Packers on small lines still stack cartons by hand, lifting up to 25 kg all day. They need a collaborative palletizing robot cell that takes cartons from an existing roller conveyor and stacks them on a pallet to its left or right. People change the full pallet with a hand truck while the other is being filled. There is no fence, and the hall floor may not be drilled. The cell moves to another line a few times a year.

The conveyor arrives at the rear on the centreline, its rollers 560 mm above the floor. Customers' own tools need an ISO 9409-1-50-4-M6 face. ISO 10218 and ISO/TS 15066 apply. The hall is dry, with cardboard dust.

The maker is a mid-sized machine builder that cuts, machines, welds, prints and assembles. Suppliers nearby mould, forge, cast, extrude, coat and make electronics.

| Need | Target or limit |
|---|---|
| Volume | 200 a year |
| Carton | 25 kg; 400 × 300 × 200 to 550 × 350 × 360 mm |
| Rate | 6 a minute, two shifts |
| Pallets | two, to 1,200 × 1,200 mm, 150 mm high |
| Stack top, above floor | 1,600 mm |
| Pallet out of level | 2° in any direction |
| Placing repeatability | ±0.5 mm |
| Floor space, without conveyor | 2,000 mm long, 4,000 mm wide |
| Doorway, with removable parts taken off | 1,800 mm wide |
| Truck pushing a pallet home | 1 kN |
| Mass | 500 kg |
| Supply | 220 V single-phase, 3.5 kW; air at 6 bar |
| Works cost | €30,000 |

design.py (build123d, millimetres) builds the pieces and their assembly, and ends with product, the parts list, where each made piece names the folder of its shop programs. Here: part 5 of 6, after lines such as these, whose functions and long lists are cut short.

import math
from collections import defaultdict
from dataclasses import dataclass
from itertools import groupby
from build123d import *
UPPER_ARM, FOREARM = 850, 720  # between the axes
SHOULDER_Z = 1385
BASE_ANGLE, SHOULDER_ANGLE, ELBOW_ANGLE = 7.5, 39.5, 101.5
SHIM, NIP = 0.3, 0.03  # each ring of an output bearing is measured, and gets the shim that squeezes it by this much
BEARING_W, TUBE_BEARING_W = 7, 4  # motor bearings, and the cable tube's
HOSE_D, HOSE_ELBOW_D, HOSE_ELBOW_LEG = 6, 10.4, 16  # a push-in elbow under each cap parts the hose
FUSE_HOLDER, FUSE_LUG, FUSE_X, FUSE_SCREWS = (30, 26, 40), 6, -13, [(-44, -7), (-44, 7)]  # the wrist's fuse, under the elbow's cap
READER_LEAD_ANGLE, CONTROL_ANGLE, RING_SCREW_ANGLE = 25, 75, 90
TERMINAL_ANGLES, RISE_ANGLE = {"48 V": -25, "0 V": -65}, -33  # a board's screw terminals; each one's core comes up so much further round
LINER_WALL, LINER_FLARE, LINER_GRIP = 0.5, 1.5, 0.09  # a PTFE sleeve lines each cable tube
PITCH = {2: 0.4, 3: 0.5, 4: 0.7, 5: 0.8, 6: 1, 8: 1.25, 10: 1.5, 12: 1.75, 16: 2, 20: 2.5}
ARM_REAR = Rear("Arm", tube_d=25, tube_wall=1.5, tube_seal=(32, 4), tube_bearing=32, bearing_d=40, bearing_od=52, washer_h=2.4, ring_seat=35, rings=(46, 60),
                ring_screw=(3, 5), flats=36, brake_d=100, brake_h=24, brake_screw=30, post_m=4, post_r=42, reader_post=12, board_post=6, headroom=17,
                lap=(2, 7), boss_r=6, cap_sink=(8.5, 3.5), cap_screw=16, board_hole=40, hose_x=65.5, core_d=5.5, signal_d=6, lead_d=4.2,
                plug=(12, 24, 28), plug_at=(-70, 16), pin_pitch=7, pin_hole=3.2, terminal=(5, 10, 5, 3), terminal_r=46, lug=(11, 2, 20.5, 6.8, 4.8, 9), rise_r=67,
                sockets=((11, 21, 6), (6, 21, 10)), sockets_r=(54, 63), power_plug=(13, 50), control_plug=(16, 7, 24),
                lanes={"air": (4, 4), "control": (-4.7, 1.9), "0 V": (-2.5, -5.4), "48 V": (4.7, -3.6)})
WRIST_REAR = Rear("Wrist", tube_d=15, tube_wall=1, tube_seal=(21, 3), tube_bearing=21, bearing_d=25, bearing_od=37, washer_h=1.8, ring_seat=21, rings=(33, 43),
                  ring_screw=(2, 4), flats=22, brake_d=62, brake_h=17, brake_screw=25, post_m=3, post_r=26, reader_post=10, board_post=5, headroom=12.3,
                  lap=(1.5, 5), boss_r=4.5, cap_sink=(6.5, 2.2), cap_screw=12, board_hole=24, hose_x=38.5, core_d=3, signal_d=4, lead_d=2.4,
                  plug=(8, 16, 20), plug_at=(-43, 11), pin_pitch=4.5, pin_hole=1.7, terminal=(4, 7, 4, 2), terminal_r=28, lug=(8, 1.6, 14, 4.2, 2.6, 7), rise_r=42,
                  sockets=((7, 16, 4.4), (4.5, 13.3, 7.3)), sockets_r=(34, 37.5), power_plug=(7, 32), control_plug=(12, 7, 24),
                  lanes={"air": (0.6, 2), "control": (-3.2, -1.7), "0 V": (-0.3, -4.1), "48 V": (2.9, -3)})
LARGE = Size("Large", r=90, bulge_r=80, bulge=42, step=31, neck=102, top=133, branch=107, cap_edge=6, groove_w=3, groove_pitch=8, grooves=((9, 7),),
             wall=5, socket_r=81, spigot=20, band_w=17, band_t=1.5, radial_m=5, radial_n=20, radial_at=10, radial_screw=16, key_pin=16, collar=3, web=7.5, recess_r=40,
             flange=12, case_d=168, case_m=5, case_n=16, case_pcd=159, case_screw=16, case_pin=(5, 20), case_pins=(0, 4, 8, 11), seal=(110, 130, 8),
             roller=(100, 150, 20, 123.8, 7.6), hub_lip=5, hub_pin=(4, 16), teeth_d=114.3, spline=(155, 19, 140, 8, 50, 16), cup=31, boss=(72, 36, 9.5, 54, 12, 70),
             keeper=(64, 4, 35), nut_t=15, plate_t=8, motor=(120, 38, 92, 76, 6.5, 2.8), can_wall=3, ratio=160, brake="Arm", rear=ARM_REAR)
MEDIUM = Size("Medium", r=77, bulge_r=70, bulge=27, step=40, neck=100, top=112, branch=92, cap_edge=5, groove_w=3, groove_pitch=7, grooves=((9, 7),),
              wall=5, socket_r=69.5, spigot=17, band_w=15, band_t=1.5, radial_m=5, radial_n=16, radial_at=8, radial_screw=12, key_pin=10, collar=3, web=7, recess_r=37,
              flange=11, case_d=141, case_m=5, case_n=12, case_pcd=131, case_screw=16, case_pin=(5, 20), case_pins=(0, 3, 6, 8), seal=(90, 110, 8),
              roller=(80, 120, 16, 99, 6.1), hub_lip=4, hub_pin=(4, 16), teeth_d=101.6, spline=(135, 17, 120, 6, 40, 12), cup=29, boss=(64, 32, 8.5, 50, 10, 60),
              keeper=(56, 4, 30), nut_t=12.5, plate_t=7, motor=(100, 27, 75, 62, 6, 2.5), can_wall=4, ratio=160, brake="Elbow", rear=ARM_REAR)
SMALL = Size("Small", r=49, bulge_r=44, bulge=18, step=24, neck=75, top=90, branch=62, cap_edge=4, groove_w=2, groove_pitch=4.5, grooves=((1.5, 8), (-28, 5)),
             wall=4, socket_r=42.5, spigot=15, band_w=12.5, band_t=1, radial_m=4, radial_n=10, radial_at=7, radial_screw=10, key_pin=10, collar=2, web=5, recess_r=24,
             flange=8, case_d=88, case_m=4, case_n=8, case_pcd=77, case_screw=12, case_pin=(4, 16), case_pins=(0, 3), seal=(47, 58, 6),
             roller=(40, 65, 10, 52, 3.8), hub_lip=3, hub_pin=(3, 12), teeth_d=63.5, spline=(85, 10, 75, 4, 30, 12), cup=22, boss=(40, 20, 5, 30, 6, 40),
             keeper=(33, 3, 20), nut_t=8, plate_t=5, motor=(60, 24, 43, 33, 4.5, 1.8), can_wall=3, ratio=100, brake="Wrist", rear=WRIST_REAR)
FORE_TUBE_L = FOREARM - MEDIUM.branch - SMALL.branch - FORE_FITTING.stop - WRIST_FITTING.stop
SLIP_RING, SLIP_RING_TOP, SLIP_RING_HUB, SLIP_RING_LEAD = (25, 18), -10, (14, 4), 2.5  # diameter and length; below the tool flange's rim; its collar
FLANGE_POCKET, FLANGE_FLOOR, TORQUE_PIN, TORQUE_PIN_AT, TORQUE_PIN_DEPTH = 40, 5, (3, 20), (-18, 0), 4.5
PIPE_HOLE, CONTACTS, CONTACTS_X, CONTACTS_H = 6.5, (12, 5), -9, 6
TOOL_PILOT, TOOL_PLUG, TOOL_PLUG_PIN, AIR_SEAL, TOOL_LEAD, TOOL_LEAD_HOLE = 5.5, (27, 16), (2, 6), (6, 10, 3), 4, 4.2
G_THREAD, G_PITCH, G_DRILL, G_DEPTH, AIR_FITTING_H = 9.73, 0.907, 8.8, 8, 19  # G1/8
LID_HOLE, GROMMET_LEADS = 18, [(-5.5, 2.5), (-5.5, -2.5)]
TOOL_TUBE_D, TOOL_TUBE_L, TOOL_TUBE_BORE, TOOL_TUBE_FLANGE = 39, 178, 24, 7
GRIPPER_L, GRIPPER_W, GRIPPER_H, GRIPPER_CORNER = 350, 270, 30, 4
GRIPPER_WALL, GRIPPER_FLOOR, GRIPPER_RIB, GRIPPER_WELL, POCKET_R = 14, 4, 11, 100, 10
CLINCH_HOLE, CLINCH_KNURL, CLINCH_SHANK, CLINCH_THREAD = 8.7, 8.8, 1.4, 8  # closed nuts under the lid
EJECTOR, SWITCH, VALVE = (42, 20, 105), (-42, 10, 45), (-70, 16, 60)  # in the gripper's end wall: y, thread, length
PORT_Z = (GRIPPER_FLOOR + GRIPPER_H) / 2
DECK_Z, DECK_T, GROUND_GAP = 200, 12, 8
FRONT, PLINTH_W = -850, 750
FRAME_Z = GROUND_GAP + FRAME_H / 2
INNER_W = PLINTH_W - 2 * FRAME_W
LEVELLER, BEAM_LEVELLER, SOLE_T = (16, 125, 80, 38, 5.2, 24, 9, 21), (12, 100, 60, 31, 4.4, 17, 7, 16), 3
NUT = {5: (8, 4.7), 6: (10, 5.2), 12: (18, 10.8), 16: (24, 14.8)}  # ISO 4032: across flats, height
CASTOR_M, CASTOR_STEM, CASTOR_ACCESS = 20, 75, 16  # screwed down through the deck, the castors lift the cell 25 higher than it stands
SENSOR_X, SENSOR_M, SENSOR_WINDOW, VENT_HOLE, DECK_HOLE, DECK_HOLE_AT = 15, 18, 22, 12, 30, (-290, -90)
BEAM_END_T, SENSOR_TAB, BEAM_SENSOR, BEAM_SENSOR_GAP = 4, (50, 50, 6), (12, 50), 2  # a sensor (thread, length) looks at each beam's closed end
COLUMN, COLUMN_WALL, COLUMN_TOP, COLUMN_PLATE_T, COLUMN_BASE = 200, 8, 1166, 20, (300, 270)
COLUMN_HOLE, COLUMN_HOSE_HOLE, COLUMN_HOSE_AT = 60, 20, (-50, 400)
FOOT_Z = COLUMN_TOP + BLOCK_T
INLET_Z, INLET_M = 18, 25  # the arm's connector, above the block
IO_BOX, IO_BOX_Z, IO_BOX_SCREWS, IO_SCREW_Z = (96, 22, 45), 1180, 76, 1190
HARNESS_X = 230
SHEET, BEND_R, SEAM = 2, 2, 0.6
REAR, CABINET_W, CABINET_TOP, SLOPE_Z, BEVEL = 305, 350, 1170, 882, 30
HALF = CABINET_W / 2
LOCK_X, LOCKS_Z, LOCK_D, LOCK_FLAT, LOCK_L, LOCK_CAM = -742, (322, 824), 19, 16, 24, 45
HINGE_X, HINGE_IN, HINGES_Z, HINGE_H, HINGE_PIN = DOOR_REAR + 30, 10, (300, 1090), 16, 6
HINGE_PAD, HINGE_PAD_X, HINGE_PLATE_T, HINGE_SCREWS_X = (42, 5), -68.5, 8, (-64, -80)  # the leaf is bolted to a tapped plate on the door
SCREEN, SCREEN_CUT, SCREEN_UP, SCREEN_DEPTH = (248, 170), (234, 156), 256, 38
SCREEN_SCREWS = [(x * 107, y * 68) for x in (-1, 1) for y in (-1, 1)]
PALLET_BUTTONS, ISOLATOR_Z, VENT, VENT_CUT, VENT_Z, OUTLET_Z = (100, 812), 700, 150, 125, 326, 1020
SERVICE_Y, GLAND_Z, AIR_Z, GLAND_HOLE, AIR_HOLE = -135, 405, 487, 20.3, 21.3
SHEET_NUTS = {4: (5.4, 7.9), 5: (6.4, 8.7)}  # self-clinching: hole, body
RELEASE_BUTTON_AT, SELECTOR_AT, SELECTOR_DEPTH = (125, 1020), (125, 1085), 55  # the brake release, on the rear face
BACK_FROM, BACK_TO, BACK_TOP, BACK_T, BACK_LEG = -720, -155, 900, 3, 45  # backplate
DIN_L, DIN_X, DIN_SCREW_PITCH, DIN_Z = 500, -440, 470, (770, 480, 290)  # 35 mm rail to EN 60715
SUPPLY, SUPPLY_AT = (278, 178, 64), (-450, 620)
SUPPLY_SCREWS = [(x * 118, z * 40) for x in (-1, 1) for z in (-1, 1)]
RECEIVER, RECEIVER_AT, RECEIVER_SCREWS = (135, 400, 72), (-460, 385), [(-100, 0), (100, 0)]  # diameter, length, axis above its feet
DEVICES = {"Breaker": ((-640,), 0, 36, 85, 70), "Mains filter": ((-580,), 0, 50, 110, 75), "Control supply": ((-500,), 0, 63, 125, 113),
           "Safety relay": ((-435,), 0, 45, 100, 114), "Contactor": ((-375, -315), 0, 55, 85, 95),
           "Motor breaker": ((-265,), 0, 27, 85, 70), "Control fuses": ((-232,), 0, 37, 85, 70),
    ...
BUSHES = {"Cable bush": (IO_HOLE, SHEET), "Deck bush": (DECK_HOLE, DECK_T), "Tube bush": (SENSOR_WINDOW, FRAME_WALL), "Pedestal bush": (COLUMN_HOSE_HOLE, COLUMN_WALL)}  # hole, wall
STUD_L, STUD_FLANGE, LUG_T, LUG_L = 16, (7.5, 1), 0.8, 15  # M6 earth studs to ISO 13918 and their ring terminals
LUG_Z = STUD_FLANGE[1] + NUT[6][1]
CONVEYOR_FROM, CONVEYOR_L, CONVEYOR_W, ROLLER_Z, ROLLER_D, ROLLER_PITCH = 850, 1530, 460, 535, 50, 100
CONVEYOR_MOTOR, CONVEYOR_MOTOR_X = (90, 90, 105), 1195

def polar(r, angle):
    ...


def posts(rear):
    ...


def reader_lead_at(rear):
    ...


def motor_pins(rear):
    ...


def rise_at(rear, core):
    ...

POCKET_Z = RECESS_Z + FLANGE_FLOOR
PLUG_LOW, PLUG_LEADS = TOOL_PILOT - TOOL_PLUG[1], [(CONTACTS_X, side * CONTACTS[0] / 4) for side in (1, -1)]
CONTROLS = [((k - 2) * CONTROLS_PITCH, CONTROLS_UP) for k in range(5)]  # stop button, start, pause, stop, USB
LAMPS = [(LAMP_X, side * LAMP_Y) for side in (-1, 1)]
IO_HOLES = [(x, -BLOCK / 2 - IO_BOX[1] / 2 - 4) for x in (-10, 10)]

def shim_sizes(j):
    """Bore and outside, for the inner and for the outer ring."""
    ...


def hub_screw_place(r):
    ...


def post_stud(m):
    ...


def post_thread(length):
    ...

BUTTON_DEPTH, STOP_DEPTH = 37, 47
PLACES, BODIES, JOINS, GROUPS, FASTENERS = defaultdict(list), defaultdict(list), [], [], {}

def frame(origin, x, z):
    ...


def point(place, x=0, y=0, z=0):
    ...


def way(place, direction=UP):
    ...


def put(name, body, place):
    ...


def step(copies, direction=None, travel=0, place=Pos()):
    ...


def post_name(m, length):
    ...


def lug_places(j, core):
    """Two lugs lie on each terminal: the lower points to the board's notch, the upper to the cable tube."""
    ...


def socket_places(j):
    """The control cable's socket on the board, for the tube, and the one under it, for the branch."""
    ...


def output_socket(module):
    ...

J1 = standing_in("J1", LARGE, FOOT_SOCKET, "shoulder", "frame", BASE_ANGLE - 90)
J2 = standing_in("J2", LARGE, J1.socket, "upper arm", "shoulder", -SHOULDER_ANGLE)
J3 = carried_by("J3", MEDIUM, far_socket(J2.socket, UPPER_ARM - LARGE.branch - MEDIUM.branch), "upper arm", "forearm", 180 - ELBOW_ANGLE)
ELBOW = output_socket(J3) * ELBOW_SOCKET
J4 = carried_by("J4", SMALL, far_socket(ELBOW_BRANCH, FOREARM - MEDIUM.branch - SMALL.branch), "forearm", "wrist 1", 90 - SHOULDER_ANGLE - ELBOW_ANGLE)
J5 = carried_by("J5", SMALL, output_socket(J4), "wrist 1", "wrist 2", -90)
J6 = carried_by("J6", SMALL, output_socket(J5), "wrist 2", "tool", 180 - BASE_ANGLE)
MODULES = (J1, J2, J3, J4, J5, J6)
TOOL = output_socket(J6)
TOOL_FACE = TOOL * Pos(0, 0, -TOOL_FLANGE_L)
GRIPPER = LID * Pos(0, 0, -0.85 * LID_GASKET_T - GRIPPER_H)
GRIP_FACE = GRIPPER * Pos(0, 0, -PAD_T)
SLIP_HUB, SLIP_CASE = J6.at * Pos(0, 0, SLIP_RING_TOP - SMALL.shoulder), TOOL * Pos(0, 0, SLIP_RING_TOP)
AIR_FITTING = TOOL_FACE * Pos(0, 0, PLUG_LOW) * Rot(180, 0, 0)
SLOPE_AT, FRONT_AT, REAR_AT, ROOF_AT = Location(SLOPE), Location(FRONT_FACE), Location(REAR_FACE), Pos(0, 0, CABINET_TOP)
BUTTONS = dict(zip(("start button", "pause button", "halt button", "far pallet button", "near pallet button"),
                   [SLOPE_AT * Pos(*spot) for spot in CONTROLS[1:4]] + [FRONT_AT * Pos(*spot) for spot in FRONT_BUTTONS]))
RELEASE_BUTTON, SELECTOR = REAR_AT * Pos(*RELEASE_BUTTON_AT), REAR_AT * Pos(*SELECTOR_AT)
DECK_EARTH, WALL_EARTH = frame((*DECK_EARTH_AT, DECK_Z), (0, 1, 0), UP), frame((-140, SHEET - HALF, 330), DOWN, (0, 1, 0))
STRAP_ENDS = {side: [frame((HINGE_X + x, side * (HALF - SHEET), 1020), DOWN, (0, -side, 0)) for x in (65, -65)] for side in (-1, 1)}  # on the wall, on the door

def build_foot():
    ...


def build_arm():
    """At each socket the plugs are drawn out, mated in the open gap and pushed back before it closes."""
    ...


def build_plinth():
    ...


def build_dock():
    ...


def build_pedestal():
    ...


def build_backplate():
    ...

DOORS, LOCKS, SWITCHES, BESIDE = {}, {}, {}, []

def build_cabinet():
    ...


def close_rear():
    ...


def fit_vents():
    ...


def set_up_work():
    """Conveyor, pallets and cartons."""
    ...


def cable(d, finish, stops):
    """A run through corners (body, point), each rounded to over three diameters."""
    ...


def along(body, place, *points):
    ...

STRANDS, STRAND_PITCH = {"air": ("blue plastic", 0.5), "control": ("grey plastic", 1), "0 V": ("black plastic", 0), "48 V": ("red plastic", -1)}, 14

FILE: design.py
# From a branch to the board: x where the strand leaves its lane, corners (r, angle, z), and z from which it rises.
# Its plug lies between the first two corners; the loop behind it lets the plug be drawn out of the socket.
LOOPS = {
    "Large": {"air": (97, [(82, 2, 129)], 167),
              "control": (98, [(80, 16, 121), (76, 50, 121), (72, 80, 121), (72, 112, 121), (70, 112, 175)], 175),
              "0 V": (98, [(80, -8, 119), (79, -62, 119), (72, -95, 119), (72, -130, 119), (72, -130, 178)], 178),
              "48 V": (97, [(82, -16, 131), (81, -64, 134), (74, -90, 133), (72, -90, 170)], 170)},
    "Medium": {"air": (84, [(75, 0, 117)], 144),
               "control": (86, [(70, 18, 107), (65, 55, 107), (64, 85, 107), (64, 115, 107), (64, 115, 152)], 152),
               "0 V": (87, [(72, -13, 105), (68, -69, 104), (65, -100, 105), (64, -132, 105), (64, -132, 160)], 160),
               "48 V": (91, [(76, -17, 118), (67, -69, 118), (64, -92, 119), (64, -92, 153)], 153)},
    "Small": {"air": (49, [(39, 0, 86)], 112),
              "control": (53, [(44, 14, 85), (43, 62, 84), (41, 92, 80), (41, 122, 80), (40, 122, 115)], 115),
              "0 V": (50, [(44, -11, 72), (43, -70, 72), (41, -105, 72), (41, -135, 72), (41, -135, 112)], 112),
              "48 V": (54, [(46, -15, 80), (43, -70, 80), (41, -105, 80), (41, -105, 104)], 104)}}
BRANCH_TURN = 135  # of the lanes, in a branch
FOOT_LOOP = ((-17, -62), (-17, -150), (21, -150))  # x and z below J1; it hangs into the pedestal
ELBOW_LOOP = ((2, 44), (-75, 68), (-75, 106), (20, 106), (20, 143))  # x and z in the elbow
PLUGS = defaultdict(list)


def strand_d(rear, strand):
    return {"air": HOSE_D, "control": rear.signal_d}.get(strand, rear.core_d)


def plugged(room, rear, strand, stops, wide):
    """Puts a plug half way between the first two stops, and breaks the run there with None. The hose has no plug."""
    if strand == "air":
        return stops
    kind, length = ("control", rear.control_plug[2]) if strand == "control" else ("power", rear.power_plug[1])
    (body, a), (_, b) = stops[:2]
    axis = (b - a).normalized()
    at = frame((a + b) / 2, axis.cross(Vector(wide)).cross(axis), axis)
    PLUGS[room].append(put(f"{rear.name} {kind} plug", body, at))
    return [stops[0], (body, point(at, z=-length / 2)), None, (body, point(at, z=length / 2)), *stops[1:]]


def lug_end(j, core, k):
    return tuple(point(lug_places(j, core)[k], j.rear.lug[2], 0, j.rear.lug[3] / 2))


def tube_start(j, strand):
    if strand == "control":
        depth, _, height = j.rear.sockets[0]
        return tuple(point(socket_places(j)[0], -depth / 2, 0, height / 2 + 1))
    return (j.rear.hose_x - HOSE_ELBOW_LEG + 4, 0, j.hose_z) if strand == "air" else lug_end(j, strand, 1)


def into_tube(m, strand, turn=0):
    """From the board or the hose's elbow down the cable tube, twisting with the joint, to the output, where its lanes lie turned by turn."""
    j, lane, start, twist = m.size, m.size.rear.lanes[strand], tube_start(m.size, strand), (m.at.inverse() * m.out_at).orientation.Z + turn
    turning = [(m.link if k < 4 else m.out_link, point(m.at * Rot(0, 0, twist * k / 7), *lane, j.brake_z + (j.hub_z - j.brake_z) * k / 7)) for k in range(8)]
    return along(m.link, m.at, start, (*lane, start[2])) + turning


def in_branch(m, strand, z):
    return along(m.link, m.socket * Rot(0, 0, BRANCH_TURN), (*m.size.rear.lanes[strand], z))


def from_branch(m, strand):
    """Along the branch to the plug, round the loop beside the motor, and up to the board or the hose's elbow."""
    j, rear = m.size, m.size.rear
    x, corners, z = LOOPS[j.name][strand]
    if strand in TERMINAL_ANGLES:
        end = [(*rise_at(rear, strand), lug_end(j, strand, 0)[2]), lug_end(j, strand, 0)]
    else:
        end = [(rear.hose_x, 0, j.hose_z - HOSE_ELBOW_LEG + 4) if strand == "air" else tuple(point(socket_places(j)[1], z=rear.sockets[1][2]))]
    loop = along(m.link, m.at, *[(*polar(r, angle), height) for r, angle, height in corners], (*end[0][:2], z), *end)
    return in_branch(m, strand, x - j.branch) + plugged(m.name, rear, strand, loop, way(m.at))


def from_link(m, strand):
    """Out of a link's tube, in the middle of which the strands pass each other, into a joint's branch."""
    level = sorted(STRANDS, key=lambda one: in_branch(m, one, 0)[0][1].dot(Vector(way(m.at)))).index(strand) - 1.5
    return along(m.link, m.socket, (level * STRAND_PITCH, 0, FORE_TUBE_L / 2)) + in_branch(m, strand, 40) + from_branch(m, strand)


def foot_run(strand):
    """From J1 to the arm's connector, or down the pedestal to the valve."""
    y, under = STRANDS[strand][1] * STRAND_PITCH, J1.out_at
    run = into_tube(J1, strand) + along("frame", under, (*ARM_REAR.lanes[strand], -LARGE.shoulder - LARGE.spigot))
    if strand == "air":
        valve, (hose_y, hose_z) = terminal("Air valve", 1), COLUMN_HOSE_AT
        return run + along("frame", Pos(), (y, y, FOOT_Z + INLET_Z), (y, y, COLUMN_TOP - 100), (y, hose_y, hose_z), (-160, hose_y, hose_z), (*valve[:2], hose_z), valve)
    return (run + plugged("foot", ARM_REAR, strand, along("frame", under, *[(x, y, z) for x, z in FOOT_LOOP]), (1, 0, 0))
            + along("frame", Pos(0, 0, FOOT_Z + INLET_Z), (FOOT_LOOP[-1][0], y, 0), (LARGE.branch_r - 16, y / 2, 0)))


def elbow_run(strand):
    """From J3 to J4; the cores go by way of the fuse holder."""
    y, fuse_z, inside = -STRANDS[strand][1] * STRAND_PITCH, MEDIUM.rim - 1 - FUSE_HOLDER[2], lambda *points: along("forearm", ELBOW, *points)
    run, loop = into_tube(J3, strand) + along("forearm", output_socket(J3), (*ARM_REAR.lanes[strand], -MEDIUM.spigot)), inside(*[(x, y, z) for x, z in ELBOW_LOOP])
    if strand == "air":
        run += inside((-y, y, ELBOW_LOOP[0][1]), (-y, y, MEDIUM.neck), (MEDIUM.branch, y, MEDIUM.neck))
    elif strand == "control":
        run += plugged("elbow", ARM_REAR, strand, loop[:3], way(ELBOW)) + inside((MEDIUM.branch, y, ELBOW_LOOP[2][1]))
    else:
        pole = y - STRAND_PITCH / 2
        run += [*plugged("elbow", ARM_REAR, strand, loop, way(ELBOW)), *inside((FUSE_X - 8, pole, ELBOW_LOOP[-1][1]), (FUSE_X - 8, pole, fuse_z)), None,
                *inside((FUSE_X + 8, pole, fuse_z), (FUSE_X + 8, pole, fuse_z - 10), (MEDIUM.r / 2, pole, fuse_z - 10), (MEDIUM.branch, y + 5, MEDIUM.neck))]
    return run + from_link(J4, strand)


def harness(strand):
    """One strand or the hose from the foot to the last joint. The strands are thinner from the elbow on."""
    parts = lambda *runs: [list(stops) for run in runs for whole, stops in groupby(run, bool) if whole]
    joined, elbow = lambda m, other: into_tube(m, strand, BRANCH_TURN) + from_branch(other, strand), parts(elbow_run(strand))
    thick = parts(foot_run(strand), joined(J2, J1), from_link(J2, strand)[::-1] + from_link(J3, strand)) + elbow[:-2]
    thin = elbow[-2:] + parts(joined(J4, J5), joined(J5, J6))
    return [cable(strand_d(rear, strand), STRANDS[strand][0], run) for rear, runs in ((ARM_REAR, thick), (WRIST_REAR, thin)) for run in runs]


def tool_lines():
    """The slip ring's two leads, of four cores each; and from the tool's plug down the tube and round a spare loop to what is in the gripper."""
    grey, start, lane, turn_r = STRANDS["control"][0], tube_start(SMALL, "control"), polar((HOSE_D + SLIP_RING_LEAD) / 2 + 0.2, 90), SLIP_RING[0] / 2 + 2.5
    turn = [(*polar(turn_r + 1, 225 + 45 * k), SLIP_RING_TOP - 3 - 4.4 * k) for k in range(6)]  # it unwinds as the flange comes off
    pads = [(CONTACTS_X, y, POCKET_Z + FLANGE_FLOOR / 2) for y in (turn_r - 1, CONTACTS[0] / 2)]
    hose = along("tool", GRIPPER, (0, 0, 9), (-35, 96, 9), (-85, 96, PORT_Z), (-85, EJECTOR[0], PORT_Z), (GRIPPER_L / 2 - EJECTOR[2], EJECTOR[0], PORT_Z))
    runs = [cable(SLIP_RING_LEAD, grey, along(J6.link, J6.at, start, (*lane, start[2])) + along(J6.link, SLIP_HUB, (*lane, 0))),
            cable(SLIP_RING_LEAD, grey, along("tool", TOOL, (-turn_r, -2, SLIP_RING_TOP - 2.5), *turn, *pads)),
            cable(HOSE_D, STRANDS["air"][0], along("tool", AIR_FITTING, (0, 0, AIR_FITTING_H - 4)) + hose)]
    for (y, _, length), top, low, z in zip((SWITCH, VALVE), PLUG_LEADS, GROMMET_LEADS, (PORT_Z - 4, PORT_Z + 2)):  # sheathed leads of two cores
        down = along("tool", TOOL_FACE, (*top, TOOL_PILOT - CONTACTS_H), (*top, -TOOL_TUBE_L / 3), (*low, 20 - TOOL_TUBE_L))
        loop = [(*spot, z) for spot in (low, (-85, -20), (-85, -80), (-35, -80), (-20, -42), (20, -42))]
        runs.append(cable(TOOL_LEAD, grey, down + along("tool", GRIPPER, *loop, (70, y, PORT_Z), (GRIPPER_L / 2 - length, y, PORT_Z))))
    return runs


def joint_leads(m):
    j, rear, d = m.size, m.size.rear, m.size.rear.lead_d
    plug_r, plug_z, at, row = math.hypot(*rear.plug_at), j.board_z - rear.plug[2], m.at * Rot(0, 0, j.lead_angle), rear.plug[0] / 4
    r, z, between = j.motor[0] / 2 - j.motor[5] - d / 2 - 0.5, j.stack_top + j.motor[4], rear.pin_pitch / 2
    phases = [along(m.link, at, (r, y, z), (r, y, z + 2 * d), (plug_r + row, y, plug_z - 2 * d), (plug_r + row, y, plug_z)) for _, y in motor_pins(rear)]
    return [*[cable(d, "orange plastic", phase) for phase in phases],
            cable(2, "red plastic", along(m.link, at, (rear.brake_d / 2, between, j.brake_z + 9), (plug_r - row, between, j.brake_z + 9), (plug_r - row, between, plug_z))),
            cable(3, "grey plastic", along(m.link, m.at, (*reader_lead_at(rear), j.plate_z), (*reader_lead_at(rear), j.board_z)))]


def arm_cables():
    return [*[run for strand in STRANDS for run in harness(strand)], *tool_lines(), *[lead for m in MODULES for lead in joint_leads(m)]]


def terminal(name, end, shift=0, copy=0):
    """A point on a device's upper (1) or lower (-1) face."""
    spots, rail, _, h, _ = DEVICES[name]
    return spots[copy] + shift, -25, DIN_Z[rail] + end * h / 2


def wire(d, finish, *points):
    return cable(d, finish, along("frame", Pos(), *points))


def bridge(d, finish, a, b, z):
    """Between two terminals, by way of the lane at height z."""
    return wire(d, finish, a, (a[0], a[1], z), (b[0], b[1], z), b)


def in_front(d, finish, start, z, *rest, y=-128):
    """From a terminal to the lane at height z, forward past the devices, and on."""
    return wire(d, finish, start, (start[0], start[1], z), (start[0], y, z), *rest)


def cabinet_cables():
    mains, dc, zero, signal, air = "black rubber", "red plastic", "black plastic", "grey plastic", "blue plastic"
    edge_x, mains_z, dc_z = BACK_TO + 20, SUPPLY_AT[1] + 40, SUPPLY_AT[1] - 10  # the supply's cables go round the backplate's edge
    supply_end, isolator_x = SUPPLY_AT[0] + SUPPLY[0] / 2, FRONT + 65
    behind = lambda at, depth, more=40: [tuple(point(at, z=-depth - more)), tuple(point(at, z=-depth))]
    relay = lambda end, shift: terminal("Safety relay", end, shift)
    breaker, filtered, regulator, motor_breaker = terminal("Breaker", 1), terminal("Mains filter", 1, 12), terminal("Filter regulator", 1), terminal("Motor breaker", -1)
    minus, receiver = terminal("Terminal block", 1, -5), (RECEIVER_AT[0] + RECEIVER[1] / 2 + 10, BACK_T / 2 + RECEIVER[2], RECEIVER_AT[1])
    runs = [wire(10, mains, (REAR + 60, SERVICE_Y, GLAND_Z), (isolator_x - 20, SERVICE_Y, GLAND_Z), (isolator_x - 20, 0, GLAND_Z + 130), (isolator_x - 20, 0, ISOLATOR_Z - 30)),
            wire(8, mains, (isolator_x, -15, ISOLATOR_Z), (-745, -15, ISOLATOR_Z), (-735, -25, 860), (breaker[0], -25, 860), breaker),
            bridge(8, mains, terminal("Breaker", -1), terminal("Mains filter", -1), 680), bridge(7, mains, terminal("Mains filter", 1, -12), terminal("Control supply", 1), 858),
            wire(8, mains, filtered, (filtered[0], -25, 875), (edge_x, -45, 875), (edge_x, -45, mains_z), (edge_x, 35, mains_z), (supply_end, 35, mains_z)),
            wire(8, dc, (supply_end, 45, dc_z), (edge_x, 45, dc_z), (edge_x, -40, dc_z), (motor_breaker[0], -25, dc_z), motor_breaker),
            wire(8, zero, (supply_end, 45, dc_z - 20), (edge_x, 45, dc_z - 20), (edge_x, -40, dc_z - 20), (minus[0], -25, dc_z - 20), minus),
            bridge(8, dc, terminal("Motor breaker", 1), terminal("Contactor", 1), 850), bridge(8, dc, terminal("Contactor", -1, -10), terminal("Contactor", -1, -10, 1), 680),
            in_front(8, dc, terminal("Contactor", 1, 0, 1), 838, (-315, -128, 580), (-283, -25, 580), terminal("Terminal block", 1, -18)),
            bridge(6, dc, terminal("Terminal block", -1, -25), terminal("Brake chopper", -1), 380),
            bridge(4, dc, terminal("Control supply", -1, 20), terminal("Terminal block", 1, -35), 590), wire(4, dc, terminal("Control supply", -1), terminal("Controller", 1, -15)),
            bridge(4, dc, terminal("Control supply", -1, -20), terminal("IO module", 1, 30), 600), bridge(4, signal, terminal("Controller", -1, -50), terminal("IO module", -1, 25), 390),
            bridge(4, signal, terminal("Controller", 1, 60), terminal("Terminal block", 1, 15), 570),
            bridge(4, dc, terminal("Control supply", -1, 10), terminal("Control fuses", -1, -4), 660), wire(4, dc, terminal("Control fuses", -1, 4), terminal("Terminal block", 1, 40)),
            bridge(4, dc, terminal("Control fuses", 1), relay(1, 15), 862), bridge(4, signal, relay(-1, 14), terminal("Contactor", -1, -21), 704),
            bridge(4, signal, terminal("Contactor", -1, 15), terminal("Contactor", -1, -20, 1), 712), bridge(4, signal, relay(-1, 8), terminal("Terminal block", 1, 5), 640),
            wire(4, signal, relay(-1, 0), terminal("Controller", 1, 50)),
            in_front(4, signal, relay(-1, -8), 700, (IO_HOLES[0][0], -128, 700), (*IO_HOLES[0], 1000), (*IO_HOLES[0], IO_BOX_Z)),
            in_front(6, signal, terminal("IO module", 1, 22), 610, (IO_HOLES[1][0], -138, 610), (*IO_HOLES[1], 1000), (*IO_HOLES[1], IO_BOX_Z), y=-138),
            wire(4, signal, relay(1, 0), (relay(1, 0)[0], -25, 885), (-680, -25, 885), (-715, -25, 950), *[tuple(point(SLOPE_AT * Pos(*CONTROLS[0]), 5, y, 8 - STOP_DEPTH)) for y in (45, 15)]),
            in_front(4, signal, relay(1, -12), 845, (-745, -60, 845), *behind(BUTTONS["start button"] * Pos(5.5, 0), BUTTON_DEPTH, 20), y=-60),
            bridge(4, signal, terminal("IO module", -1, 10), terminal("Air valve", 1, -15), 372), bridge(4, signal, terminal("IO module", -1, 0), terminal("Filter regulator", 1, -30), 380),
            bridge(HOSE_D, air, terminal("Filter regulator", -1), terminal("Air valve", -1), DECK_Z + 6),
            in_front(8, air, regulator, 385, (-200, SERVICE_Y, AIR_Z), (REAR - 16, SERVICE_Y, AIR_Z), y=SERVICE_Y),
            in_front(8, air, terminal("Filter regulator", 1, 30), receiver[2], (edge_x, -80, receiver[2]), (edge_x, *receiver[1:]), receiver, y=-80),
            in_front(15, mains, terminal("Terminal block", 1, 28), 560, (HARNESS_X, -128, 560), (HARNESS_X, 0, 700), (HARNESS_X, 0, FOOT_Z + INLET_Z), (LARGE.branch_r + 62, 0, FOOT_Z + INLET_Z)),
            in_front(5, signal, terminal("Controller", 1, -60), 640, (-600, -128, 960), *behind(SLOPE_AT * Pos(0, SCREEN_UP), SCREEN_DEPTH)),
            in_front(4, signal, terminal("Controller", 1, -70), 630, (-700, -128, 860), *behind(SLOPE_AT * Pos(*CONTROLS[4]), 24)),
            wire(4, signal, terminal("IO module", -1, -25), (-640, -25, 400), (-740, -25, 400), (-770, -25, VENT_Z + 58), (FRONT + 45, -25, VENT_Z + 58))]
    for k, at in enumerate(BUTTONS.values()):
        start = terminal("IO module", 1, -32 + 6 * k)
        runs.append(wire(4, signal, start, (start[0], -25, 560 + 6 * k), (-740, -60, 560 + 6 * k), (-740, -60, 770), *behind(at, BUTTON_DEPTH, 20)))
    for k, spot in enumerate(LAMPS):
        runs.append(in_front(4, signal, terminal("IO module", 1, 5 + 8 * k), 620, (-520, -128, 980), *behind(ROOF_AT * Pos(*spot), 24)))
    for side in (-1, 1):
        start, (x, y) = terminal("Terminal block", -1, 15 + 8 * side), DECK_HOLE_AT
        runs.append(wire(4, signal, start, (start[0], -25, 420), (x, y + 3 * side, 300), (x, y + 3 * side, FRAME_Z),
                         (SENSOR_X, y + 3 * side, FRAME_Z), (SENSOR_X, side * (INNER_W / 2 - 18), FRAME_Z)))
    return runs


def release_wires():
    """The brakes' feed from the safety relay through their fuses to the arm's cable; and the release, from the battery by the contactors' mirror contacts, button and selector."""
    dc, signal, button_tab = "red plastic", "grey plastic", lambda x, y: RELEASE_BUTTON * Pos(x, y, -BUTTON_DEPTH)
    behind = lambda at: [tuple(point(at, z=-30)), tuple(point(at))]
    to_rear = lambda d, start, z, end: in_front(d, signal, start, z, (150, -120, z), (150, 60, z + 300), *behind(end), y=-120)
    across = lambda d, finish, a, za, b, zb: in_front(d, finish, a, za, (b[0], -145, zb), (*b[:2], zb), b, y=-145)
    return [across(4, dc, terminal("Safety relay", -1, -16), 690, terminal("Brake fuses", 1, -18), 350),
            bridge(6, signal, terminal("Brake fuses", 1, 15), terminal("Terminal block", -1, -38), 400),
            across(5, dc, terminal("Control fuses", -1, 14), 700, terminal("Release battery", 1, 25), 380),
            across(4, signal, terminal("Release battery", 1, 10), 372, terminal("Contactor", -1, 22, 1), 695),
            in_front(4, signal, terminal("Contactor", -1, 5), 668, (150, -120, 668), (150, 60, 900), *behind(button_tab(0, -5.5)), y=-120),
            wire(4, signal, *behind(button_tab(0, 5.5))[::-1], tuple(point(RELEASE_BUTTON, 0, 20, -SELECTOR_DEPTH - 30)), *behind(SELECTOR * Pos(0, -10, -SELECTOR_DEPTH))),
            to_rear(6, terminal("Brake fuses", 1), 362, SELECTOR * Pos(-8, 8, -SELECTOR_DEPTH)),
            to_rear(4, terminal("Lowering relay", 1, -10), 370, button_tab(-5.5, 0)),
            bridge(8, dc, terminal("Lowering relay", 1, 8), terminal("Terminal block", -1, -12), 362)]


def conveyor_leads():
    """From the I/O module through the plinth to the carton sensor, and to the run input of the conveyor's drive."""
    (x, y), runs, side_y = DECK_HOLE_AT, [], CONVEYOR_W / 2
    sensor, drive = point(PLACES["Carton sensor"][0], 0, 8, 20), point(PLACES["Conveyor motor"][0], z=-CONVEYOR_MOTOR[2])
    for side, rest in ((1, [(sensor.X - 30, side_y - 40, FRAME_Z), (sensor.X - 30, side_y - 40, ROLLER_Z - 120), (sensor.X, side_y + 15, ROLLER_Z - 70), (sensor.X, side_y + 15, sensor.Z), tuple(sensor)]),
                       (-1, [(CONVEYOR_FROM + 150, drive.Y, FRAME_Z), (CONVEYOR_FROM + 150, drive.Y, 260), (drive.X, drive.Y, 260), tuple(drive)])):
        z = FRAME_Z + 5 * side
        runs.append(in_front(4, "black plastic", terminal("IO module", -1, 4 * side - 12), 391 + 3 * side, (x + 5 * side, -152, 391 + 3 * side), (x + 5 * side, -152, 225), (x + 5 * side, y, 225),
                             (x + 5 * side, y, z), (CONVEYOR_FROM + 120, y, z), *rest, y=-152))
    return runs


def beam_leads():
    """From the safety relay through the plinth to the stop beams' sensors."""
    (x, y), runs = DECK_HOLE_AT, []
    for side, at in zip((-1, 1), PLACES["Beam sensor"]):
        front, low, lane, end = 2.5 * side - 145.5, 227.5 + 2.5 * side, y + 5 * side, point(at, z=18)
        runs.append(in_front(4, "grey plastic", terminal("Safety relay", -1, 12 * side - 8), 694, (x - 10, front, 694), (x - 10, front, low), (x - 10, lane, low),
                             (x - 10, lane, FRAME_Z + 5), (end.X, lane, FRAME_Z + 5), (end.X, end.Y - 60 * side, end.Z), tuple(end), y=front))
    return runs


def earth_wires():
    """From the cord's earth terminal at the isolator to the bar, and from there to deck and cabinet. Each door has a strap with a loop."""
    lug = lambda at, more=0, seat=LUG_Z: tuple(point(at, LUG_L + more, 0, seat + 2))
    green, feed, deck, wall, low = "#8fbf1f plastic", terminal("Earth bar", 1, -30), terminal("Earth bar", -1, -30), terminal("Earth bar", -1, 30), DECK_Z + 35
    runs = [wire(3.6, green, (FRONT + 65, -15, ISOLATOR_Z - 20), (-750, -15, ISOLATOR_Z - 20), (-750, -45, 350), (feed[0], -25, 350), feed),
            wire(3.6, green, lug(DECK_EARTH, seat=0), (*deck[:2], DECK_Z + 2), deck),
            wire(3.6, green, lug(WALL_EARTH), lug(WALL_EARTH, 40), (-200, -115, low), (wall[0], -115, low), (*wall[:2], low), wall)]
    for door, side in DOORS.items():
        on_wall, on_door = STRAP_ENDS[side]
        loop = (HINGE_X, side * (HALF - 60), lug(on_wall, 110)[2])
        runs.append(cable(3.6, green, along("frame", Pos(), lug(on_wall), lug(on_wall, 50), loop) + along(door, Pos(), lug(on_door, 50), lug(on_door))))
    return runs


CABLES = arm_cables()
STEPS = [step(build_plinth()), *build_dock(), *build_pedestal(), *build_backplate(), *build_cabinet(), *build_foot(), *fit_vents(), *close_rear(), *build_arm(), *set_up_work()]
CABLES += cabinet_cables() + release_wires() + conveyor_leads() + beam_leads() + earth_wires()


# ================================================================ the work cycle
def reach(x, y, z, turn=0, tilt=0):
    """Joint angles, from the pose as drawn, that bring the gripper's face to x, y, z, level and turned by turn."""
    offset, drop = (point(J5.at, z=SMALL.neck) - point(J1.at)).dot(Vector(way(J2.at))), point(J5.at).Z - point(GRIP_FACE).Z
    base = math.degrees(math.atan2(y, x) + math.asin(offset / math.hypot(x, y)))
    out, up = math.sqrt(x * x + y * y - offset ** 2) - SMALL.neck - SMALL.shoulder - SMALL.branch, z + drop - SHOULDER_Z
    elbow = math.acos((out ** 2 + up ** 2 - UPPER_ARM ** 2 - FOREARM ** 2) / (2 * UPPER_ARM * FOREARM))
    shoulder = math.degrees(math.atan2(out, up) - math.atan2(FOREARM * math.sin(elbow), UPPER_ARM + FOREARM * math.cos(elbow)))
    moves = (base - BASE_ANGLE, shoulder - SHOULDER_ANGLE, math.degrees(elbow) - ELBOW_ANGLE)
    return dict(zip((m.name for m in MODULES), (round(v, 1) for v in (*moves, -moves[1] - moves[2], tilt, turn - moves[0]))))


def made(name, material, finish, folder=None):
    return {name: {"folder": folder or name.lower().replace(" ", "_"), "material": material, "finish": finish}}


def bought(what, material, finish, grams, threads=(), **more):
    return {"bought": what, "material": material, "finish": finish, "grams": grams, **({"threads": list(threads)} if threads else {}), **more}


def thread(male, d, pitch, z0, z1, x=0, y=0):
    return {"male": male, "d": d, "pitch": pitch, "from": [x, y, z0], "to": [x, y, z1]}


SILVER, WHITE, DARK, BLACK = "#d9dadb paint", "#ecebe6 paint", "#45463f paint", "#232422 paint"
ALUMINIUM, HARD_ALUMINIUM, STEEL = "aluminium 6061-T6", "aluminium 7075-T6", "mild steel S235"
# gear: frame size, rated torque, grams of circular spline, flexspline and wave generator; motor: N m, watts, grams of stack, windings and rotor;
# output bearing: static load, grams of outer and inner ring
RATINGS = {"Large": ((45, 523, 1230, 560, 790), (7, 1700, 871, 480, 567), (50.9, 832, 618)),
           "Medium": ((40, 294, 800, 390, 510), (4.2, 900, 460, 270, 290), (42.1, 402, 298)),
           "Small": ((25, 67, 200, 95, 125), (1.2, 300, 160, 80, 85), (10.6, 93, 67))}
# motor bearing and grams of each ring; tube bearing and grams of each ring; amps of the motor's connector and of a power plug; mm2 of a core; control sockets' series, and ways of each
REAR_RATINGS = {"Arm": (("6808-2RS", 17), ("6705-2RS", 3.5), (65, 80), 10, ("JST ZE, 2 A", 11, 11)), "Wrist": (("6805-2RS", 11), ("6702-2RS", 1.7), (20, 32), 2.5, ("JST GH, 1 A", 10, 8))}
# torque, watts, and grams of body and disc. The elbow's has lighter springs: through its gear it holds 640 N m, which the gear bears as a repeated peak
BRAKES = {"Arm": (8, 20, 850, 90), "Elbow": (4, 20, 850, 90), "Wrist": (1.8, 11, 230, 25)}


def joint_pieces(j):
    n, (gear, motor, roller) = j.name, RATINGS[j.name]
    series = "high-torque " if j is LARGE else ""
    reducer = f"strain wave reducer, {series}short cup component set {gear[0]} with hollow wave generator, {j.ratio} to 1, {gear[1]} N m"
    drive = f"frameless torque motor {j.motor[0]} x {j.motor[1]}, bore {j.motor[3]}, {motor[0]} N m, 48 V {motor[1]} W"
    bearing = f"crossed roller bearing {j.roller[0]} x {j.roller[1]} x {j.roller[2]}, split outer ring, {roller[0]} kN"
    rear, m, holding = j.rear, j.rear.post_m, BRAKES[j.brake]
    unit = f"spring-applied brake {holding[0]} N m, 24 V {holding[1]} W, hollow, {rear.brake_d} x {rear.brake_h}"
    return {**made(f"{n} housing", "aluminium A356", SILVER), **made(f"{n} cap", ALUMINIUM, SILVER), **made(f"{n} cap gasket", "foam", "#a9a59c foam"),
            **made(f"{n} band", "silicone", "#d0d1d2 plastic"), **made(f"{n} gear case", ALUMINIUM, "aluminium"), **made(f"{n} output hub", HARD_ALUMINIUM, "aluminium"),
            **made(f"{n} flexspline nut", "alloy steel 42CrMo4", "blackened steel"), **made(f"{n} output flange", HARD_ALUMINIUM, "aluminium"),
            **made(f"{n} cable tube", "steel C45", "ground steel"), **made(f"{n} front plate", ALUMINIUM, "aluminium"),
            **made(f"{n} motor housing", ALUMINIUM, "aluminium"), **made(f"{n} motor shaft", "alloy steel 42CrMo4", "steel"),
            f"{n} circular spline": bought(reducer, "cast iron", "grey steel", gear[2]), f"{n} flexspline": bought(reducer, "alloy steel", "bright steel", gear[3]),
            f"{n} wave generator": bought(reducer, "bearing steel", "bright steel", gear[4]),
            f"{n} motor stator": bought(drive, "laminated silicon steel", "steel", motor[2]), f"{n} motor windings": bought(drive, "copper, potted", "copper", motor[3]),
            f"{n} motor rotor": bought(drive, "steel ring with neodymium magnets", "nickel", motor[4]),
            f"{n} output bearing outer ring": bought(bearing, "bearing steel", "ground steel", roller[1]),
            f"{n} output bearing inner ring": bought(bearing, "bearing steel", "ground steel", roller[2]),
            f"{j.brake} brake": bought(unit, STEEL, "zinc steel", holding[2], [thread(False, m, PITCH[m], rear.brake_h, rear.brake_h - post_stud(m) - 1, x, y) for x, y in posts(rear)]),
            f"{j.brake} brake disc": bought(unit, "steel hub, aluminium disc with linings", "black linings", holding[3]),
            f"{n} liner": bought(f"PTFE sleeving {2 * rear.bore_r:g} x {LINER_WALL}, cut to length, one end flared", "PTFE", "white plastic", round(0.0066 * rear.bore_r * (j.tube_top - j.floor), 1)),
            **{f"{n} {which} shim": bought(f"shim ring {bore + 0.2:g} x {outside - 0.2:g}, from a set of 0.2 to 0.45 in steps of 0.01", "spring steel", "bright steel",
                                           round(0.0062 * SHIM * (outside ** 2 - bore ** 2), 1)) for which, (bore, outside) in zip(("inner", "outer"), shim_sizes(j))},
            f"{n} output seal": bought("rotary shaft seal {} x {} x {}, type A, nbr".format(*j.seal), "rubber NBR", "black rubber", j.seal[1] // 3)}

def rear_pieces(rear):
    n, m, (ball, thin, (amps, plug_amps), mm2, (series, *ways)) = rear.name, rear.post_m, REAR_RATINGS[rear.name]
    stud, side, height, _ = rear.terminal
    bearing = f"deep groove ball bearing {ball[0]}, {rear.bearing_d} x {rear.bearing_od} x {BEARING_W}"
    tube_bearing = f"thin section ball bearing {thin[0]}, {rear.tube_d} x {rear.tube_bearing} x {TUBE_BEARING_W}"

    def encoder(kind, bore, outside):
        ends = [[*polar(d / 2, RING_SCREW_ANGLE), rear.ring_h / 2] for d in (outside, bore)]
        return bought(f"magnetic encoder ring with set screw hub, {kind}, bore {bore}", "stainless steel 430", "black magnetic rim on steel", round(0.006 * rear.ring_h * (outside ** 2 - bore ** 2)),
                      [{"male": False, "d": rear.ring_screw[0], "pitch": PITCH[rear.ring_screw[0]], "from": ends[0], "to": ends[1]}])

    return {**made(f"{n} cable plate", ALUMINIUM, "aluminium"), **made(f"{n} drive board", "FR4", "green"),
            **{f"{n} motor bearing {which} ring": bought(bearing, "bearing steel", "ground steel", ball[1]) for which in ("outer", "inner")},
            **{f"{n} tube bearing {which} ring": bought(tube_bearing, "bearing steel", "ground steel", thin[1]) for which in ("outer", "inner")},
            f"{n} wave washer": bought(f"narrow-section wave spring for a {rear.bearing_od} mm bearing, {rear.washer_h} high at work", "spring steel", "blackened steel", 1),
            f"{n} inner seal": bought("springless rotary shaft seal {} x {} x {}, type G, fkm".format(rear.tube_d, *rear.tube_seal), "rubber FKM", "black rubber", rear.tube_d // 10),
            f"{n} motor encoder ring": encoder("incremental", rear.ring_seat, rear.rings[1]), f"{n} output encoder ring": encoder("absolute 19 bit", rear.tube_d, rear.rings[0]),
            f"{n} encoder reader": bought(f"dual magnetic encoder reader {rear.brake_d}, SPI, 3.3 V", "glass-epoxy board", "blue plastic", rear.brake_d // 4),
            f"{n} motor connector": bought(f"keyed board socket with plug, three phases {amps} A and brake", "pa6", "orange plastic", amps // 6),
            f"{n} screw terminal": bought(f"solder-in screw terminal M{stud}, {side} x {side}, REDCUBE THR, {85 if rear is ARM_REAR else 50} A", "brass, tinned", "tin", round(0.007 * side * side * height, 1),
                                          [thread(False, stud, PITCH[stud], height, 0)]),
            f"{n} cable lug": bought(f"crimp ring terminal M{stud}, bare, {mm2} mm2", "copper, tinned", "tin", round(0.32 * mm2 + 0.4, 1)),
            **{f"{n} {which} socket": bought(f"board socket with latching plug, {count} ways, {series}", "pa6", "white plastic", round(0.001 * math.prod(body), 1))
               for which, count, body in zip(("tube", "branch"), ways, rear.sockets)},
            f"{n} power plug": bought(f"insulated single-pole in-line plug and socket for {mm2} mm2, latching, {plug_amps} A", "pa6", "black plastic", plug_amps // 4 - 4),
            f"{n} control plug": bought(f"in-line plug and socket for {ways[1]} cores, two rows at 2 mm, latching, 2 A", "pa6", "white plastic", ways[1] // 3),
            **{post_name(m, length): bought(f"male-female hexagon standoff M{m} x {length} + {post_stud(m)}, brass", "brass", "brass", round(0.022 * m * m * length + 0.4, 1),
                                            [thread(True, m, PITCH[m], 0, -post_stud(m)), thread(False, m, PITCH[m], length, length - post_thread(length))])
               for length in (rear.reader_post, rear.board_post)}}


BARREL = [thread(True, 22, 1, 0, -16)]
BEHIND = [thread(False, 22, 1, -SHEET, -16)]
CONVEYOR = "driven roller conveyor 1530 x 460 with guides and carton sensor"
BUTTON, STOP = "panel push button 22 mm, momentary, flush, 5 A, lit 24 V", "emergency stop button 22 mm, 30 mm head, twist release, 2 NC"
ISOLATOR, LOCK, HINGE = "main isolator switch 32 A, 2 pole, lockable", "cam lock 19 x 24, cam 45, keyed alike", "concealed weld-on gooseneck hinge, 6 mm pin, with tapped door plate"
FAN, LAMP = "filter fan 150 x 150, 24 V 5 W", "dome signal lamp 48 mm, 24 V 1 W"
CASTOR, SCREEN_UNIT = "heavy swivel castor 75 x 30, stem M20 x 75 with socket, 300 kg", "touchscreen panel 12 inch, 24 V 12 W, with clamp frame"
FOOT, LIGHT_FOOT = (f"levelling foot M{m} x {stud}, socket in the stud, base {base} with anti-slip pad, {kg} kg" for (m, stud, base, *_), kg in ((LEVELLER, 800), (BEAM_LEVELLER, 500)))
GLAND = "cable gland M20 x 1.5, cable 7 to 13 mm, nylon, IP68"
SLIP_RING_UNIT, SELECTOR_UNIT = "through-bore slip ring 25 x 18, bore 6, four circuits 2 A, with leads", "rotary selector switch 22 mm, off and six ways, 5 A"
DEVICE_UNITS = {"Breaker": ("circuit breaker C20, 2 pole, 230 V", 240), "Mains filter": ("mains filter 230 V 20 A", 600), "Control supply": ("power supply 24 V 240 W, for DIN rail", 1000),
                "Safety relay": ("configurable safety relay, five two-channel inputs, reset and feedback inputs, one instant and four off-delayed outputs 6 A, 24 V", 350),
                "Contactor": ("DC contactor 80 A, mirror contacts, coil 24 V", 650),
                "Motor breaker": ("DC circuit breaker 63 A, 1 pole, 60 V", 180), "Control fuses": ("six fuse terminals for 24 V, with fuses 5, 2, 2, 1, 0.5 and 0.5 A", 110),
                "Brake fuses": ("six fuse terminals with diodes, with three fuses 1.25 A and three 0.8 A", 140),
                "Release battery": ("sealed lead-acid battery unit 24 V 1.2 Ah with isolated charger, fuse and floating output, for DIN rail", 1700),
                "Lowering relay": ("DC relay 40 A, coil 24 V, with braking resistor 0.1 ohm 50 W, for DIN rail", 220),
                "IO module": ("I/O module, 16 inputs and 16 outputs, 24 V", 250), "Controller": ("robot controller with CAN master, 24 V 40 W", 1600),
                "Brake chopper": ("brake chopper 56 V with 300 W resistor", 1100), "Terminal block": ("terminal block set with earth terminals, 76 A", 350),
                "Earth bar": ("earth terminal block set, 8 ways, bonded to its rail", 220),
                "Filter regulator": ("air filter regulator with shut-off valve, pressure switch and non-return valve, G1/4, 10 bar", 650),
                "Air valve": ("pneumatic solenoid valve 3/2, G1/4, 24 V DC, bistable", 260)}

PIECES = {
    **joint_pieces(LARGE), **joint_pieces(MEDIUM), **joint_pieces(SMALL), **rear_pieces(ARM_REAR), **rear_pieces(WRIST_REAR), **FASTENERS,
    **made("Elbow housing", "aluminium A356", SILVER), **made("Heat bridge", "aluminium 6063-T6", "aluminium"), **made("Foot band", "silicone", "#232422 plastic", "large_band"),
    **{k: v for name in ("Shoulder fitting", "Upper elbow fitting", "Fore elbow fitting", "Wrist fitting", "Tool flange", "Gripper lid") for k, v in made(name, ALUMINIUM, SILVER).items()},
    **{k: v for name in ("Foot", "Tool tube", "Gripper body") for k, v in made(name, ALUMINIUM, BLACK).items()},
    **made("Upper arm tube", "aluminium 6063-T6", BLACK), **made("Forearm tube", "aluminium 6063-T6", BLACK), **made("Mounting block", STEEL, BLACK),
    **made("Door gasket", "foam", "black foam"), **made("Roof gasket", "foam", "black foam"), **made("Rear cover gasket", "rubber NBR", "black rubber"),
    **made("Air pipe", "stainless steel 304", "stainless steel"), **made("Pipe pad", "rubber NBR", "black rubber"), **made("Tool plug", ALUMINIUM, "aluminium"),
    **made("Gripper gasket", "rubber NBR", "black rubber"), **made("Foam pad", "foam", "black foam"), **made("Cable hood", "ASA", "#232422 plastic"),
    **{k: v for name in ("Deck", "Wing deck", "Side tube", "Cross tube", "Wing tube", "Plinth front", "Wing cap", "Foot plate", "Stop beam", "Nut strip", "Beam end", "Sensor tab",
                         "Pallet stop", "Pedestal base", "Pedestal tube", "Pedestal top")
       for k, v in made(name, STEEL, DARK).items()},
    **{k: v for name in ("Cabinet top", "Front panel", "Right side", "Left side", "Middle panel", "Filler strip", "Seam strip", "Rear panel", "Rear cover", "Door", "Door spacer", "Door frame")
       for k, v in made(name, "steel DC01", WHITE).items()},
    **{k: v for name in ("Door rail", "Sill", "Foot lip", "Dock bar", "Dock side") for k, v in made(name, STEEL, WHITE).items()},
    **made("Backplate", "galvanised steel DX51D", "zinc steel"), **made("Backplate stay", "galvanised steel DX51D", "zinc steel"),
    **{name: bought(what, "pc", "light grey plastic", grams) for name, (what, grams) in DEVICE_UNITS.items()},
    "Foot dowel": {"bought": "ISO2338 8x24"}, "Tool dowel": {"bought": "ISO2338 6x14"}, **{f"Sheet nut M{m}": {"bought": f"CLINCH M{m}"} for m in SHEET_NUTS},
    **{f"Nut M{m}": {"bought": f"ISO4032 M{m}"} for m in NUT}, "Washer M12": {"bought": "ISO7089 M12"}, "Hood screw": {"bought": "ISO10642 M4x12"},
    "Ejector": bought("multi-stage vacuum ejector cartridge with non-return valve, dust screen and silencer, 6 bar, -60 kPa", "aluminium", "aluminium", 75,
                      [thread(True, EJECTOR[1], 1.5, 0, -GRIPPER_WALL)]),
    "Vacuum switch": bought("differential vacuum switch with a dry contact, vented through its M10 stud", "stainless steel 304", "stainless steel", 30,
                            [thread(True, SWITCH[1], 1.5, -GRIPPER_WALL, -2)]),
    "Release valve": bought("solenoid vent valve 2/2, normally closed, 6 mm bore, 24 V 4 W, vented through its M16 stud", "aluminium", "aluminium", 70,
                            [thread(True, VALVE[1], 1.5, -GRIPPER_WALL, -2)]),
    "Slip ring hub": bought(SLIP_RING_UNIT, "aluminium", "aluminium", 6,
                            [{"male": False, "d": 2, "pitch": PITCH[2], "from": list(point(hub_screw_place(SLIP_RING_HUB[0] / 2))), "to": list(point(hub_screw_place(HOSE_D / 2)))}]),
    "Slip ring case": bought(SLIP_RING_UNIT, "aluminium", "black paint", 16),
    "Contact pads": bought("target connector with four gold pads at 2.54 mm, 2 A", "pa6", "black plastic", 0.8),
    "Contact pins": bought("pogo connector with four gold pins at 2.54 mm, 2 A, 1 mm stroke", "pa6", "black plastic", 0.6),
    "Air seal": bought("rotary shaft seal {} x {} x {} for air, 10 bar, nbr".format(*AIR_SEAL), "rubber NBR", "black rubber", 0.2),
    "Air fitting": bought("push-in pneumatic fitting G1/8, 6 mm tube, straight, 10 bar", "nickel brass", "nickel", 14.1, [thread(True, G_THREAD, G_PITCH, 0, -6)]),
    "Lid grommet": bought("push-in rubber sealing grommet for an 18 mm hole, 5 mm panel, bores 6, 4 and 4", "rubber NBR", "black rubber", 2.6),
    "Clinch nut": bought("blind self-clinching nut M6, for an 8.7 mm hole", "zinc steel", "zinc steel", 6, [thread(False, 6, 1, CLINCH_SHANK, -CLINCH_THREAD)]),
    "Hose elbow": bought("push-in union elbow for 6 mm tube, 10 bar", "pbt", "light grey plastic", 3.3),
    "Fuse holder": bought("two-pole terminal block for 10 mm2 with cover and lug, blade fuse 58 V 20 A in one pole", "pa6", "black plastic", 40,
                          [thread(False, 4, 0.7, 0, -FUSE_LUG, x, y) for x, y in FUSE_SCREWS]),
    "Air receiver": bought("air receiver 5 l, 16 bar, with tapped feet", "stainless steel 304", "stainless steel", 2600, [thread(False, 6, 1, 0, 11, x, y) for x, y in RECEIVER_SCREWS]),
    "Levelling foot stud": bought(FOOT, "zinc steel", "zinc steel", 255, [thread(True, 16, 2, 0, LEVELLER[1])]), "Levelling foot base": bought(FOOT, "pa6", "black plastic", 30),
    "Beam foot stud": bought(LIGHT_FOOT, "zinc steel", "zinc steel", 112, [thread(True, 12, 1.75, 0, BEAM_LEVELLER[1])]), "Beam foot base": bought(LIGHT_FOOT, "pa6", "black plastic", 15),
    "Levelling foot sole": bought(FOOT, "rubber NBR", "black rubber", 17), "Beam foot sole": bought(LIGHT_FOOT, "rubber NBR", "black rubber", 9),
    "Castor fork": bought(CASTOR, "zinc steel", "zinc steel", 620, [thread(True, CASTOR_M, PITCH[CASTOR_M], 0, CASTOR_STEM)]), "Castor wheel": bought(CASTOR, "pa6", "grey plastic", 140),
    "Beam plug": bought("tube plug 100 x 100", "LDPE", "black plastic", 50), "Stop plug": bought("tube plug 60 x 40", "LDPE", "black plastic", 13),
    "Pallet sensor": bought("photoelectric sensor M18, diffuse, 24 V", "nickel brass", "nickel", 60, [thread(True, SENSOR_M, 1, 0, -60)]),
    "Beam sensor": bought("fail-safe inductive sensor M12 x 1, for steel 0.5 to 4 mm away, two-channel output, 24 V", "nickel brass", "nickel", 40,
                          [thread(True, BEAM_SENSOR[0], 1, 0, -BEAM_SENSOR[1])]),
    "Arm connector": bought("circular power and signal connector M25, 48 V 63 A, socket with plug", "zinc die-cast", "black plastic", 140, [thread(True, INLET_M, 1.5, 0, -16)]),
    "IO box": bought("I/O distribution box, 24 V, for area scanner and conveyor", "pa6", "#232422 plastic", 130),
    "Roof grommet": bought("push-in rubber grommet for a 30 mm hole, 30 x 24, 2 mm panel", "rubber", "black rubber", 2.9, flexible=True),
    **{name: bought(f"snap-in cable bush for a {hole} mm hole, wall {wall}", "pa6", "black plastic", round(0.004 * hole * (wall + 6), 1), flexible=True) for name, (hole, wall) in BUSHES.items()},
    "Earth stud": bought("weld stud M6 x 16, ISO 13918 PT, steel 4.8, copper plated", STEEL, "copper", 3, [thread(True, 6, 1, STUD_FLANGE[1], STUD_L)]),
    "Ring terminal": bought("crimp ring terminal M6, bare, 1.5-2.5 mm2", "copper, tinned", "tin", 1.1),
    "Gap pad": bought("thermal pad 10 x 42 x 1.5, 3 W/mK, insulating", "silicone", "light blue rubber", 1.8),
    "Board rest": bought("self-adhesive circuit board rest 10 x 6, nylon", "pa6", "white plastic", 0.5),
    "Touchscreen": bought(SCREEN_UNIT, "glass", "#3b3c37 plastic", 1500, [thread(False, 4, 0.7, -SCREEN_DEPTH, 8 - SCREEN_DEPTH, x, y) for x, y in SCREEN_SCREWS]),
    "Screen clamp": bought(SCREEN_UNIT, "zinc steel", "zinc steel", 700),
    "Push button body": bought(BUTTON, "stainless steel 304", "#3a3a3a plastic", 29, BARREL), "Push button cap": bought(BUTTON, "stainless steel 304", "#e4e4e4 plastic", 5),
    "Push button nut": bought(BUTTON, "nickel brass", "nickel", 5, [thread(False, 22, 1, -SHEET, -SHEET - 3)]),
    "Panel nut": bought("panel nut M22 x 1", "nickel brass", "nickel", 5, [thread(False, 22, 1, -SHEET, -SHEET - 3)]),
    "Stop button body": bought(STOP, "pa6", "light grey plastic", 14, [thread(True, 22, 1.5, -13, -0.5)]), "Stop button head": bought(STOP, "pa6", "#d8151a plastic", 9),
    "Stop button nut": bought(STOP, "pa6", "grey plastic", 4, [thread(False, 22, 1.5, -SHEET - 6, -SHEET)]), "Stop button contacts": bought(STOP, "pa6", "grey plastic", 28),
    "USB port": bought("USB panel socket 22 mm", "pa6", "black plastic", 18, BARREL),
    "Isolator plate": bought(ISOLATOR, "pa6", "#e3c81e plastic", 40, BARREL), "Isolator knob": bought(ISOLATOR, "pa6", "#d8151a plastic", 30),
    "Isolator switch": bought(ISOLATOR, "pa6", "grey plastic", 160, BEHIND),
    "Selector body": bought(SELECTOR_UNIT, "pa6", "black plastic", 12, BARREL), "Selector knob": bought(SELECTOR_UNIT, "pa6", "black plastic", 5),
    "Selector switch": bought(SELECTOR_UNIT, "pa6", "grey plastic", 70, BEHIND),
    "Lamp base": bought(LAMP, "pc", "black plastic", 35, BARREL), "Lamp dome": bought(LAMP, "pc", "#f2f2f2 plastic", 15),
    "Fan grille": bought(FAN, "ABS", "#b4b5b3 plastic", 130), "Fan": bought(FAN, "pbt, glass-filled", "black plastic", 170),
    "Outlet grille": bought("outlet filter 150 x 150", "ABS", "#b4b5b3 plastic", 100),
    "Gland body": bought(GLAND, "pa6", "light grey plastic", 6.5, [thread(True, 20, 1.5, 1, -8)]), "Gland seal": bought(GLAND, "rubber", "black rubber", 2.1),
    "Gland dome nut": bought(GLAND, "pa6", "light grey plastic", 4.2), "Gland nut": bought(GLAND, "pa6", "light grey plastic", 2, [thread(False, 20, 1.5, -SHEET, -SHEET - 6)]),
    "Air inlet": bought("bulkhead fitting G1/2 with coupling nipple, 10 bar", "nickel brass", "nickel", 90, [thread(True, 21, 1.814, 0, -16)]),
    "Air inlet nut": bought("bulkhead nut G1/2", "nickel brass", "nickel", 12, [thread(False, 21, 1.814, -SHEET, -SHEET - 6)]),
    "Lock barrel": bought(LOCK, "zinc die-cast", "black paint", 22, [thread(True, LOCK_D, 1, 0, -LOCK_L)]), "Lock cam": bought(LOCK, "zinc die-cast, with a zinc steel cam", "zinc steel", 28),
    "Lock nut": bought(LOCK, "zinc steel", "zinc steel", 3, [thread(False, LOCK_D, 1, -SHEET, -SHEET - 3)]),
    "Hinge pin leaf": bought(HINGE, STEEL, WHITE, 50), "Hinge eye leaf": bought(HINGE, STEEL, WHITE, 140),
    "Hinge plate": bought(HINGE, STEEL, WHITE, 38, [{"male": False, "d": 6, "pitch": 1, "from": [x, SHEET - HINGE_IN + HINGE_PLATE_T, 0], "to": [x, SHEET - HINGE_IN, 0]} for x in HINGE_SCREWS_X]),
    "DIN rail": bought("DIN rail 35 x 7.5 x 500", "zinc steel", "zinc steel", 170),
    "Motor supply": bought("enclosed power supply 230 V to 48 V, 3000 W, with fans", "aluminium", "aluminium", 4000, [thread(False, 4, 0.7, 0, 8, x, y) for x, y in SUPPLY_SCREWS]),
    "Pallet": bought("plastic pallet 1200 x 1200", "HDPE", "#484943 plastic", 18000, prop=True),
